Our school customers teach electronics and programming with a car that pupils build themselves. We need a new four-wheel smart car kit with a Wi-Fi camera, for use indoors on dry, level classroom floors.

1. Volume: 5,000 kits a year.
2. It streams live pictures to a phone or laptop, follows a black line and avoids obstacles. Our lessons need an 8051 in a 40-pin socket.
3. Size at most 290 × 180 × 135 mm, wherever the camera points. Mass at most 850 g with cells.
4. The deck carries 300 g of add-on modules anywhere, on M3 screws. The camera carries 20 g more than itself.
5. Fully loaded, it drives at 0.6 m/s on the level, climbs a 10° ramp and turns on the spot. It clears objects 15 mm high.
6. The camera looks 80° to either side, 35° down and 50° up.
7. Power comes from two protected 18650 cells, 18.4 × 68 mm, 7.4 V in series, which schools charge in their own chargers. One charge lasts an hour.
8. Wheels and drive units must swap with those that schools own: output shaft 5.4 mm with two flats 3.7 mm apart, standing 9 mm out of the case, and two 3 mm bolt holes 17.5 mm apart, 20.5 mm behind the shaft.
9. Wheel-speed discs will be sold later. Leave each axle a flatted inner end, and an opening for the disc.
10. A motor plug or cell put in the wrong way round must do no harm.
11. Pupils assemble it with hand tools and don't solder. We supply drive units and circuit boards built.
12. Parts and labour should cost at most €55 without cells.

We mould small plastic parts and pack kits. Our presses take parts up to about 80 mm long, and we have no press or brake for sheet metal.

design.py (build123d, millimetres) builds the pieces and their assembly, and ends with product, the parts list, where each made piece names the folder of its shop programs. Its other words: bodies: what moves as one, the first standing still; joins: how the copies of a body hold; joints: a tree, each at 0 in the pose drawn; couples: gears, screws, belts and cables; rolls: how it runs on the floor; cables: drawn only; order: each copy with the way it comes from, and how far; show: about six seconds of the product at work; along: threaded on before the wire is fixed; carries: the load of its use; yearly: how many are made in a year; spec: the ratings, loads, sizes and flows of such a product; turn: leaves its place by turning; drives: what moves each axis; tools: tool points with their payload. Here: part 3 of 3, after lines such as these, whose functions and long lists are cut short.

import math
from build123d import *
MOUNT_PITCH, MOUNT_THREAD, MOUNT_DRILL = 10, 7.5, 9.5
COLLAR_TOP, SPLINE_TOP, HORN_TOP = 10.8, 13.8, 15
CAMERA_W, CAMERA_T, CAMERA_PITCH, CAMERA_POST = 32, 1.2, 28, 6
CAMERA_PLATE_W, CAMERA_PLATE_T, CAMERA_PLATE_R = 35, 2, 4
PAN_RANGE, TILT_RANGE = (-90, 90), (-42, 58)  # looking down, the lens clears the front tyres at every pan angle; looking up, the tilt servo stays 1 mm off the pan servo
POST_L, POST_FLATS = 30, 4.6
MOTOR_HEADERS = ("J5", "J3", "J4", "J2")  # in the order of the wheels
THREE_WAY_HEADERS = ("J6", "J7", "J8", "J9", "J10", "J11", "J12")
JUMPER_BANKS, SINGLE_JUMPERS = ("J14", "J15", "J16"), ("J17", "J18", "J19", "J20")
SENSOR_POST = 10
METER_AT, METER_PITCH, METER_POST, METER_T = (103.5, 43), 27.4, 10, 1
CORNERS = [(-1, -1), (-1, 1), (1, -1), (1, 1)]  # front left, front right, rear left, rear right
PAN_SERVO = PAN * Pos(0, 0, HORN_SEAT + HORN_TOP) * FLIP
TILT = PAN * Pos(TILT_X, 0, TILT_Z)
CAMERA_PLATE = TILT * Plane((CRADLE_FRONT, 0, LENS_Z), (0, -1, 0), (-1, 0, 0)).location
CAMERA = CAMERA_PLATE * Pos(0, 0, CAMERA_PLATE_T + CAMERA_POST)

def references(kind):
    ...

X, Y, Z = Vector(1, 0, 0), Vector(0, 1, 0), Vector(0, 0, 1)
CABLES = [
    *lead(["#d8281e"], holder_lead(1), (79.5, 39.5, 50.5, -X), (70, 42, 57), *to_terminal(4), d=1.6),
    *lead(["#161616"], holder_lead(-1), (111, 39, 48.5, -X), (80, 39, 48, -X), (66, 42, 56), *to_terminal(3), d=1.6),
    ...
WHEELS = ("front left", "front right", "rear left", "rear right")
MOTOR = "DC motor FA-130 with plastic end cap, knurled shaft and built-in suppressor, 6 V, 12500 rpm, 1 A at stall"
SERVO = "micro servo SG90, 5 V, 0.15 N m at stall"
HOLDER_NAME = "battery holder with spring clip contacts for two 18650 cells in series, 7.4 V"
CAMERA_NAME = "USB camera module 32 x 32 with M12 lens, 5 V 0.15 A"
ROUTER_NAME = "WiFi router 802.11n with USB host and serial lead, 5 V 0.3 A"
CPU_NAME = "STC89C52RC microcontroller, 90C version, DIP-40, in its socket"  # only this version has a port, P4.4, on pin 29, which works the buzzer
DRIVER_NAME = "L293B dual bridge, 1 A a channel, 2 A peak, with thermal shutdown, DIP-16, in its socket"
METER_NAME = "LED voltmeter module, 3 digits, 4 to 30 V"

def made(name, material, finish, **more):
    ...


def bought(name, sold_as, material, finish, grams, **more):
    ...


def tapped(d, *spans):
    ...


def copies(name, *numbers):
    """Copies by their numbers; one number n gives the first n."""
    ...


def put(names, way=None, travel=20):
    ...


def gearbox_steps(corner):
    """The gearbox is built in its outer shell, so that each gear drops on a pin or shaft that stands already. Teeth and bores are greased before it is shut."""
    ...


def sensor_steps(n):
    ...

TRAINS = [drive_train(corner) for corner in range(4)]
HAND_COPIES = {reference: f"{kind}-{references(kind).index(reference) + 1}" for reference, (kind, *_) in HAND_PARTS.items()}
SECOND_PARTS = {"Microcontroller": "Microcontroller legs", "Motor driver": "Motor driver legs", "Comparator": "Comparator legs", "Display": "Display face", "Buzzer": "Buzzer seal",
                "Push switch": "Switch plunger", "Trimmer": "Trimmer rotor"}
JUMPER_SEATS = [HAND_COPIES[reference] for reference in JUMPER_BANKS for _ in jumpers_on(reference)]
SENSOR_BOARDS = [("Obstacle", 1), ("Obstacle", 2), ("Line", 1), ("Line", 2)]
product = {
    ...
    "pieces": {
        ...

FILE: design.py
        **made("Motor mount", "aluminium 6063-T6", "aluminium", threads=[{"male": False, "d": 3, "pitch": 0.5, "from": [k * MOUNT_PITCH / 2, 0, 0], "to": [k * MOUNT_PITCH / 2, 0, -MOUNT_THREAD]} for k in (-1, 1)]),
        **made("Gimbal base", "PA6", "black plastic"),
        **made("Left yoke", "PA6", "black plastic"),
        **made("Right yoke", "PA6", "black plastic"),
        **made("Camera cradle", "PA6", "black plastic"),
        **made("Camera plate", "acrylic", "clear"),
        **made("Bridge cover", "PA6", "black plastic"),
        **made("Controller board", "FR4", "#1c7a45 plastic"),
        **made("Obstacle board", "FR4", "#1c7a45 plastic"),
        **made("Line board", "FR4", "black plastic"),
        **bought("Motor", MOTOR, "steel", "zinc steel", 15),
        **bought("Motor cap", MOTOR, "PA6", "black plastic", 1.6),
        **bought("Motor shaft", MOTOR, "steel", "steel", 0.3),
        **bought("Servo", SERVO, "PC", "#2a3cb4 plastic", 8.3),
        **bought("Servo screws", SERVO, "steel", "nickel", 0.05),
        **bought("Servo output", SERVO, "PA6", "white plastic", 0.7, threads=tapped(2, (SPLINE_TOP, SPLINE_TOP - 4.5))),
        **bought("Cross horn", "micro servo horn, cross, 21 teeth", "PA6", "white plastic", 0.4),
        **bought("Arm horn", "micro servo horn, single arm, 21 teeth", "PA6", "white plastic", 0.3),
        **bought("Camera", CAMERA_NAME, "FR4 and ABS", "black plastic", 9),
        **bought("Camera lens", CAMERA_NAME, "glass", "gloss black paint", 0.1),
        **bought("Router", ROUTER_NAME, "ABS", "#e8e8f0 plastic", 37),
        **bought("Router lid", ROUTER_NAME, "ABS", "#b4dc28 plastic", 3),
        **bought("Foam pad", "double-sided foam tape pad 40 x 40 x 3", "foam", "black foam", 0.8),
        **bought("Grommet", "rubber grommet 12 x 8 for a 2 mm panel", "rubber", "black rubber", 0.9, flexible=True),
        **bought("Wire bush", "open snap bushing for a 7 mm hole, nylon", "PA6", "#c8c4b8 plastic", 0.1, flexible=True),
        **bought("Cable tie", "nylon cable tie 2.5 x 100, 80 N, tail cut off", "PA6", "black plastic", 0.3, flexible=True),
        **bought("USB plug", "USB-A plug, moulded on the camera's lead", "PVC", "black plastic", 4),
        **bought("Micro USB plug", "micro-USB plug, moulded on a two-wire lead", "PVC", "black plastic", 1.5),
        **bought("Cell holder", HOLDER_NAME, "PP", "black plastic", 13.2),
        **bought("Holder contacts", HOLDER_NAME, "spring steel, nickel plated", "nickel", 1.3, flexible=True),
        **bought("Holder eyelets", HOLDER_NAME, "brass", "brass", 0.3),
        **bought("Cell", "protected lithium cell 18650, button top, 3.7 V, 2200 mAh", "steel", "#c08438 plastic", 45),
        **bought("Voltmeter", METER_NAME, "FR4 and ABS", "white plastic", 3.5),
        **bought("Voltmeter face", METER_NAME, "PC", "#3c4050 plastic", 0.1),
        **bought("Microcontroller", CPU_NAME, "epoxy", "#2e3038 plastic", 8),
        **bought("Microcontroller legs", CPU_NAME, "copper", "tin", 1),
        **bought("Motor driver", DRIVER_NAME, "epoxy", "#2e3038 plastic", 1.8),
        **bought("Motor driver legs", DRIVER_NAME, "copper", "tin", 0.3),
        **bought("Comparator", "LM324 quad amplifier, DIP-14, in its socket", "epoxy", "#2e3038 plastic", 1.6),
        **bought("Comparator legs", "LM324 quad amplifier, DIP-14, in its socket", "copper", "tin", 0.3),
        **bought("Display", "seven-segment display 3461BS, 4 digits, common anode", "epoxy", "white plastic", 3.8),
        **bought("Display face", "seven-segment display 3461BS, 4 digits, common anode", "PC", "#4c5064 plastic", 0.1),
        **bought("Buzzer", "buzzer 12 x 9.5, 5 V 30 mA, with wash seal", "PBT", "black plastic", 1.6),
        **bought("Buzzer seal", "buzzer 12 x 9.5, 5 V 30 mA, with wash seal", "card", "white paint", 0.02),
        **bought("Push switch", "latching push switch 8.5 x 8.5, two poles, 0.5 A", "PA6", "#b4b6c8 plastic", 0.9),
        **bought("Switch plunger", "latching push switch 8.5 x 8.5, two poles, 0.5 A", "acetal", "white plastic", 0.1),
        **bought("Trimmer", "trimmer RM-065, 10 k", "phenolic", "white plastic", 0.25),
        **bought("Trimmer rotor", "trimmer RM-065, 10 k", "PA6", "#f7a81e plastic", 0.05),
        **bought("Keyed header", "polarised header 1x2, 2.54 mm pitch, 3 A", "brass and PBT", "black plastic", 0.15),
        **bought("Header 1x2", "straight header strip 1x2, 2 mm pitch, 2 A", "brass and PBT", "black plastic", 0.06),
        **bought("Header 1x3", "straight header strip 1x3, 2.54 mm pitch, 3 A", "brass and PBT", "black plastic", 0.2),
        **bought("Header 2x5", "straight header strip 2x5, 2.54 mm pitch, 3 A", "brass and PBT", "black plastic", 0.6),
        **bought("Header 2x8", "straight header strip 2x8, 2.54 mm pitch, 3 A", "brass and PBT", "black plastic", 1),
        **bought("Angled header", "angled header strip 1x3, 2.54 mm pitch, 3 A", "brass and PBT", "black plastic", 0.2),
        **bought("Jumper", "jumper link, 2.54 mm pitch", "brass and PBT", "#3c78f0 plastic", 0.1),
        **bought("Single jumper", "jumper link, 2 mm pitch, 6.5 high", "brass and PBT", "#3c78f0 plastic", 0.07),
        **bought("Motor plug", "polarised crimp plug 1x2, 2.54 mm pitch, 3 A", "brass and PBT", "black plastic", 0.3),
        **bought("Board plug", "crimp plug 1x3, 2.54 mm pitch, 3 A", "brass and PBT", "black plastic", 0.45),
        **bought("Sensor plug", "crimp plug 1x3, 2.54 mm pitch, 3 A", "brass and PBT", "black plastic", 0.45),
        **bought("Power socket", "JST XH socket, 2 ways, 3 A", "PA6", "white plastic", 0.3),
        **bought("Power plug", "JST XH plug, 2 ways, 3 A", "PA6", "white plastic", 0.3),
        **bought("Obstacle emitter", "infrared diode 5 mm, 940 nm, leads bent", "epoxy", "clear", 0.3),
        **bought("Obstacle receiver", "phototransistor 5 mm, daylight filter, leads bent", "epoxy", "gloss black paint", 0.3),
        **bought("Line emitter", "infrared diode 5 mm, 940 nm", "epoxy", "clear", 0.3),
        **bought("Line receiver", "phototransistor 5 mm, daylight filter", "epoxy", "gloss black paint", 0.3),
        **bought("Board post", "brass spacer M3 x 30, hexagon 4.6, tapped at both ends", "brass", "brass", 3.7, threads=tapped(3, (0, 8), (POST_L, POST_L - 8))),
        **bought("Sensor post", "brass spacer M3 x 10, hexagon 4.6, tapped at both ends", "brass", "brass", 1, threads=tapped(3, (0, SENSOR_POST))),
        **bought("Camera post", "brass spacer M2 x 6, hexagon 3.5, tapped at both ends", "brass", "brass", 0.4, threads=tapped(2, (0, CAMERA_POST))),
        **bought("Meter post", "brass spacer M2 x 10, hexagon 4, tapped at both ends", "brass", "brass", 0.9, threads=tapped(2, (0, METER_POST))),
        # The screws that go into the aluminium mounts and the brass posts have a locking patch, which their standard names can't say
        **{name: {"bought": size} for name, size in {
            "Gear pin": "ISO2338 2x18", "Gearbox screw": "TAPPING 1.7x14", "Motor bolt": "ISO7045 M3x30", "Motor nut": "ISO10511 M3", "Mount screw": "ISO7045 M3x8",
            "Base screw": "ISO7045 M2x8", "Base nut": "ISO10511 M2", "Spline screw": "ISO7045 M2x8", "Yoke screw": "TAPPING 2x14", "Ear screw": "TAPPING 2x8",
            "Camera screw": "ISO7045 M2x4", "Post screw": "ISO7380 M3x6", "Board screw": "ISO7045 M3x6", "Sensor screw": "ISO7045 M3x6", "Holder screw": "ISO10642 M3x10",
            "Holder nut": "ISO10511 M3", "Meter screw": "ISO7045 M2x5", "Cover screw": "TAPPING 2x8"}.items()},
    },
    "bodies": {
        "chassis": ["Chassis plate-1"],
        **{name: pieces for train in TRAINS for name, pieces in train[0].items()},
        "pan": ["Servo-1", "Servo screws-1", "Left yoke-1", "Right yoke-1", *copies("Yoke screw", 2), "Arm horn-1", "Servo output-2", "Spline screw-2"],
        "tilt": ["Servo-2", "Servo screws-2", "Camera cradle-1", *copies("Ear screw", 2), "Camera plate-1", *copies("Camera post", 4), *copies("Camera screw", 8), "Camera-1", "Camera lens-1"],
    },
    "joins": [
        *[[f"{a}-{n}", f"{b}-{n}", how] for n in (1, 2, 3, 4) for a, b, how in (
            ("Motor pinion", "Motor shaft", "press"), ("Gear pin", "Outer shell", "press"), ("Motor strap", "Inner shell", "snap"), ("Motor strap", "Outer shell", "snap"), ("Cable tie", "Motor cap", "tie"),
            ("Wheel hub", "Output shaft", "press"),  # two flats drive it, and four ribs grip them; it pulls off by hand
            ("Tyre", "Wheel hub", "snap"))],  # its beads are pulled over the rim's flange, and drive by their 4% of stretch
        ["Camera plate-1", "Camera cradle-1", "snap"], ["Wire bush-1", "Chassis plate-1", "snap"], ["Grommet-1", "Chassis plate-1", "snap"],
        ["Servo-1", "Left yoke-1", "clamp"], ["Servo-1", "Right yoke-1", "clamp"],
        *[[copy, "Controller board-1", "solder"] for copy in HAND_COPIES.values()],  # of U1 to U4 only the socket is soldered, and the chip pulls out of it
        *[[part, f"{kind} board-{k}", "solder"] for n, (kind, k) in enumerate(SENSOR_BOARDS) for part in (f"{kind} emitter-{k}", f"{kind} receiver-{k}", f"Angled header-{n + 1}")],
        # Jumpers and plugs hold by their spring contacts, and pull off by hand
        *[[f"Jumper-{n + 1}", seat, "press"] for n, seat in enumerate(JUMPER_SEATS)],
        *[[f"Single jumper-{n + 1}", HAND_COPIES[reference], "press"] for n, reference in enumerate(SINGLE_JUMPERS)],
        *[[f"Motor plug-{n + 1}", HAND_COPIES[reference], "press"] for n, reference in enumerate(MOTOR_HEADERS)],
        *[[f"Board plug-{n + 1}", HAND_COPIES[reference], "press"] for n, reference in enumerate(THREE_WAY_HEADERS)],
        *[[f"Sensor plug-{n}", f"Angled header-{n}", "press"] for n in (1, 2, 3, 4)],
        ["Power plug-1", "Power socket-1", "press"], ["USB plug-1", "Router-1", "press"], ["Micro USB plug-1", "Router-1", "press"],
        ["Foam pad-1", "Chassis plate-1", "glue"], ["Router-1", "Foam pad-1", "glue"],
        ["Camera lens-1", "Camera-1", "glue"], ["Voltmeter face-1", "Voltmeter-1", "glue"],  # each is part of its bought unit, fixed by that unit's maker
        ["Cell-1", "Holder contacts-1", "clamp"], ["Cell-2", "Holder contacts-1", "clamp"],  # a coil spring presses each end to end, and it lifts out by hand
    ],
    # The switches' stems and the trimmers' rotors move inside their bought units, and each sensor board is aimed about its screw; these have no joints here
    "joints": [
        *[joint for train in TRAINS for joint in train[1]],
        {"name": "pan", "type": "hinge", "on": "chassis", "moves": "pan", "at": list(PAN_SERVO.position), "axis": [0, 0, 1], "range": list(PAN_RANGE)},
        {"name": "tilt", "type": "hinge", "on": "pan", "moves": "tilt", "at": list(TILT.position), "axis": [0, 1, 0], "range": list(TILT_RANGE)},
    ],
    "couples": [couple for train in TRAINS for couple in train[2]],
    "rolls": {"along": [-1, 0, 0], "wheels": [[f"{name} wheel", f"Tyre-{n + 1}"] for n, name in enumerate(WHEELS)]},
    "drives": [
        # The bridge and the fuses leave a stalled motor 0.77 A and 2.7 mN m; it runs best at 0.7 mN m. Through 48.75 : 1 at 65% that is 0.085 and 0.022 N m; 225 rpm free, 0.77 m/s.
        # A turn on the spot skids the tyres, and takes 0.03 to 0.04 N m for its second or two: 0.34 to 0.45 A a motor.
        *[{"joint": f"{name} wheel", "by": [f"Motor-{n + 1}", f"Motor shaft-{n + 1}"], "rated": 0.022, "peak": 0.085, "speed": 1350} for n, name in enumerate(WHEELS)],
        {"joint": "pan", "by": ["Servo-1", "Servo output-1"], "rated": 0.05, "peak": 0.15, "speed": 500},
        {"joint": "tilt", "by": ["Servo-2", "Servo output-2"], "rated": 0.05, "peak": 0.15, "speed": 500},
    ],
    "tools": [{"on": "Camera-1", "at": list((CAMERA * Pos(0, 0, 13)).position), "payload_kg": 0.02}],  # an estimate: a heavier lens or a lamp on the camera
    "carries": [{"on": ["Chassis plate-1"], "newtons": 3}],  # add-on modules
    # Rails:
    #   VIN, 7.4 V, 1.4 A running, 5 A with all stalled: two protected cells -> terminal J1 -> resettable fuse F1, 2.6 A -> transistors Q6 and Q8, which the main switch SW1 turns on.
    #     The cells are on ways 3 and 4 of J1. Ways 1 and 2 feed the voltmeter from behind Q6 and Q8; the board's print names all four.
    #     If the cells are put in the wrong way round, Q6 blocks, and no current flows.
    #   VM, 7.4 V, 3.1 A with all motors stalled: VIN -> transistor Q7, which the motor switch SW2 turns on -> bridges U2 and U3.
    #   +5V2, 5.2 V, 2.1 A at most: VIN -> step-down converter U5; servos 2 x 0.7 A at stall, router and camera 0.45 A, and VLINK. With all stalled the cells sag to 6 V, and it to 4.7 V.
    #   VLINK, 4.9 V, 0.25 A: +5V2 -> diode D11, or USB port J21 -> resettable fuse F6, 0.5 A -> diode D8; serial bridge U7, and +5V. The port reaches no drive, and charges 10 uF.
    #     TVS array U8, beside J21, clamps the port's supply and both of its data lines.
    #   +5V, 4.9 V, 0.25 A: VLINK -> the second pole of SW1; 8051, display, comparator and sensors.
    # Motors, each behind a resettable fuse that holds 0.35 A and trips at 0.7 A: rear right J2 and front right J3 on U2, rear left J4 and front left J5 on U3, two wires and a keyed plug each.
    #   A stalled motor takes 0.77 A, and 0.9 A from full cells; a bridge bears 1 A, and shuts down if it gets hot before the fuse has tripped.
    # Servos: pan J10, tilt J11. Sensors, into comparator U4: obstacle right J6 and left J9, line right J7 and left J8.
    # The three-way plugs have no key; their pins lie so that one put on the wrong way round does no harm.
    # The single jumpers J17 to J20 have a pitch of 2 mm: a motor's plug doesn't go on them, nor do their links go on a motor's header. All four have +5V on pin 2.
    # Router: power J13, serial J12; the camera is on its USB port. J22 to J31 stay free, for add-on modules.
    # To load a program, pull the router's two jumpers off J15, plug in J21, and switch SW1 off and on: the 8051 starts cold while U7 keeps the link up.
    # The car has no brakes, encoders or stop button: SW1 cuts all drives, also with the USB lead in.
    "cables": CABLES,
    "order": [
        put(["Chassis plate-1"]),
        put(copies("Board post", 4), Z), put(copies("Post screw", 4), -Z), put(["Grommet-1"], Z, 8),
        *[step for corner in range(4) for step in gearbox_steps(corner)],
        put(copies("Mount screw", 8), Z), put(["Wire bush-1"], Z, 8),
        *[step for n in (1, 2, 3, 4) for step in sensor_steps(n)],
        put(["Cell holder-1", "Holder contacts-1", "Holder eyelets-1"], Z), put(copies("Holder screw", 2), Z, 30), put(copies("Holder nut", 2), -Z),
        put(copies("Meter post", 2), Z), put(copies("Meter screw", 2), -Z), put(["Voltmeter-1", "Voltmeter face-1"], Z), put(copies("Meter screw", 3, 4), Z),
        {"group": "camera", "steps": [put(["Camera plate-1"]), put(copies("Camera post", 4), -X), put(copies("Camera screw", 4), X), put(["Camera-1", "Camera lens-1"], -X), put(copies("Camera screw", 5, 6, 7, 8), -X)]},
        {"group": "head", "steps": [put(["Camera cradle-1"]), put(["Servo-2", "Servo screws-2", "Servo output-2"], X), put(copies("Ear screw", 2), Y), put(["Arm horn-1"], Y),
                                    {"put": ["@camera"], "turn": {"at": list((CAMERA_PLATE * Pos(0, -CAMERA_PLATE_W / 2)).position), "axis": [0, 1, 0], "angle": -9}, "path": [[0, 0, 0.8], [-20, 0, 0]]}]},
        {"group": "gimbal", "steps": [
            put(["Right yoke-1"]), put(["@head"], -Y, 40), put(["Spline screw-2"], Y), put(["Servo-1", "Servo screws-1", "Servo output-1"], -Y, 30), put(["Left yoke-1"], -Y), put(copies("Yoke screw", 2), -Y),
            put(["Cross horn-1"], -Z), put(["Gimbal base-1"], -Z), put(["Spline screw-1"], -Z)]},
        put(["@gimbal"], Z), put(copies("Base screw", 4), Z, 70), put(copies("Base nut", 4), -Z),
        put(["Foam pad-1"], Z), put(["Router-1", "Router lid-1"], Z, 35), put(["USB plug-1"], X, 10), put(["Micro USB plug-1"], Y, 6),
        {"group": "controller", "steps": [
            put(["Controller board-1"]),
            *[put([f"{piece}-{n + 1}" for piece in (kind, other)], Z, 6) for kind, other in SECOND_PARTS.items() for n in range(len(references(kind)))],
            put([copy for copy in HAND_COPIES.values() if copy.rpartition("-")[0] not in SECOND_PARTS], Z, 6),
            *[put(copies("Jumper", len(JUMPER_SEATS))[k::2], Z, 8) for k in (0, 1)], put(copies("Single jumper", len(SINGLE_JUMPERS)), Z, 8),
            put(["Bridge cover-1"], Z), put(copies("Cover screw", 2), -Z)]},
        put(["@controller"], Z), put(copies("Board screw", 4), Z),
        put([*copies("Motor plug", 4), *copies("Board plug", len(THREE_WAY_HEADERS)), "Power plug-1"], Z, 8),
        *[step for n, (_, v) in enumerate(CORNERS, 1) for step in ({"group": f"wheel {n}", "steps": [put([f"Wheel hub-{n}"]), put([f"Tyre-{n}"], Y * -v, 30)]}, put([f"@wheel {n}"], Y * v, 25))],
        {"put": ["Cell-2"], "path": [[0, 0, 11], [5, 0, 0], [0, 0, 25]]}, put(["Cell-1"], Z, 25),  # last, when all is wired; the front one slips in under the controller's edge
    ],
    "show": [
        {"move": {"roll": 200}, "seconds": 1.5},
        {"move": {"pan": 75, "tilt": 25}, "seconds": 1},
        {"move": {"pan": -75, "tilt": 45}, "seconds": 1.3},
        {"move": {"pan": 0, "tilt": -35}, "seconds": 0.9},
        {"move": {"roll": 0, "tilt": 0}, "seconds": 1.5},
    ],
    "spec": {"size": [256, 159, 114], "grams": 730, "volts": 7.4},
}
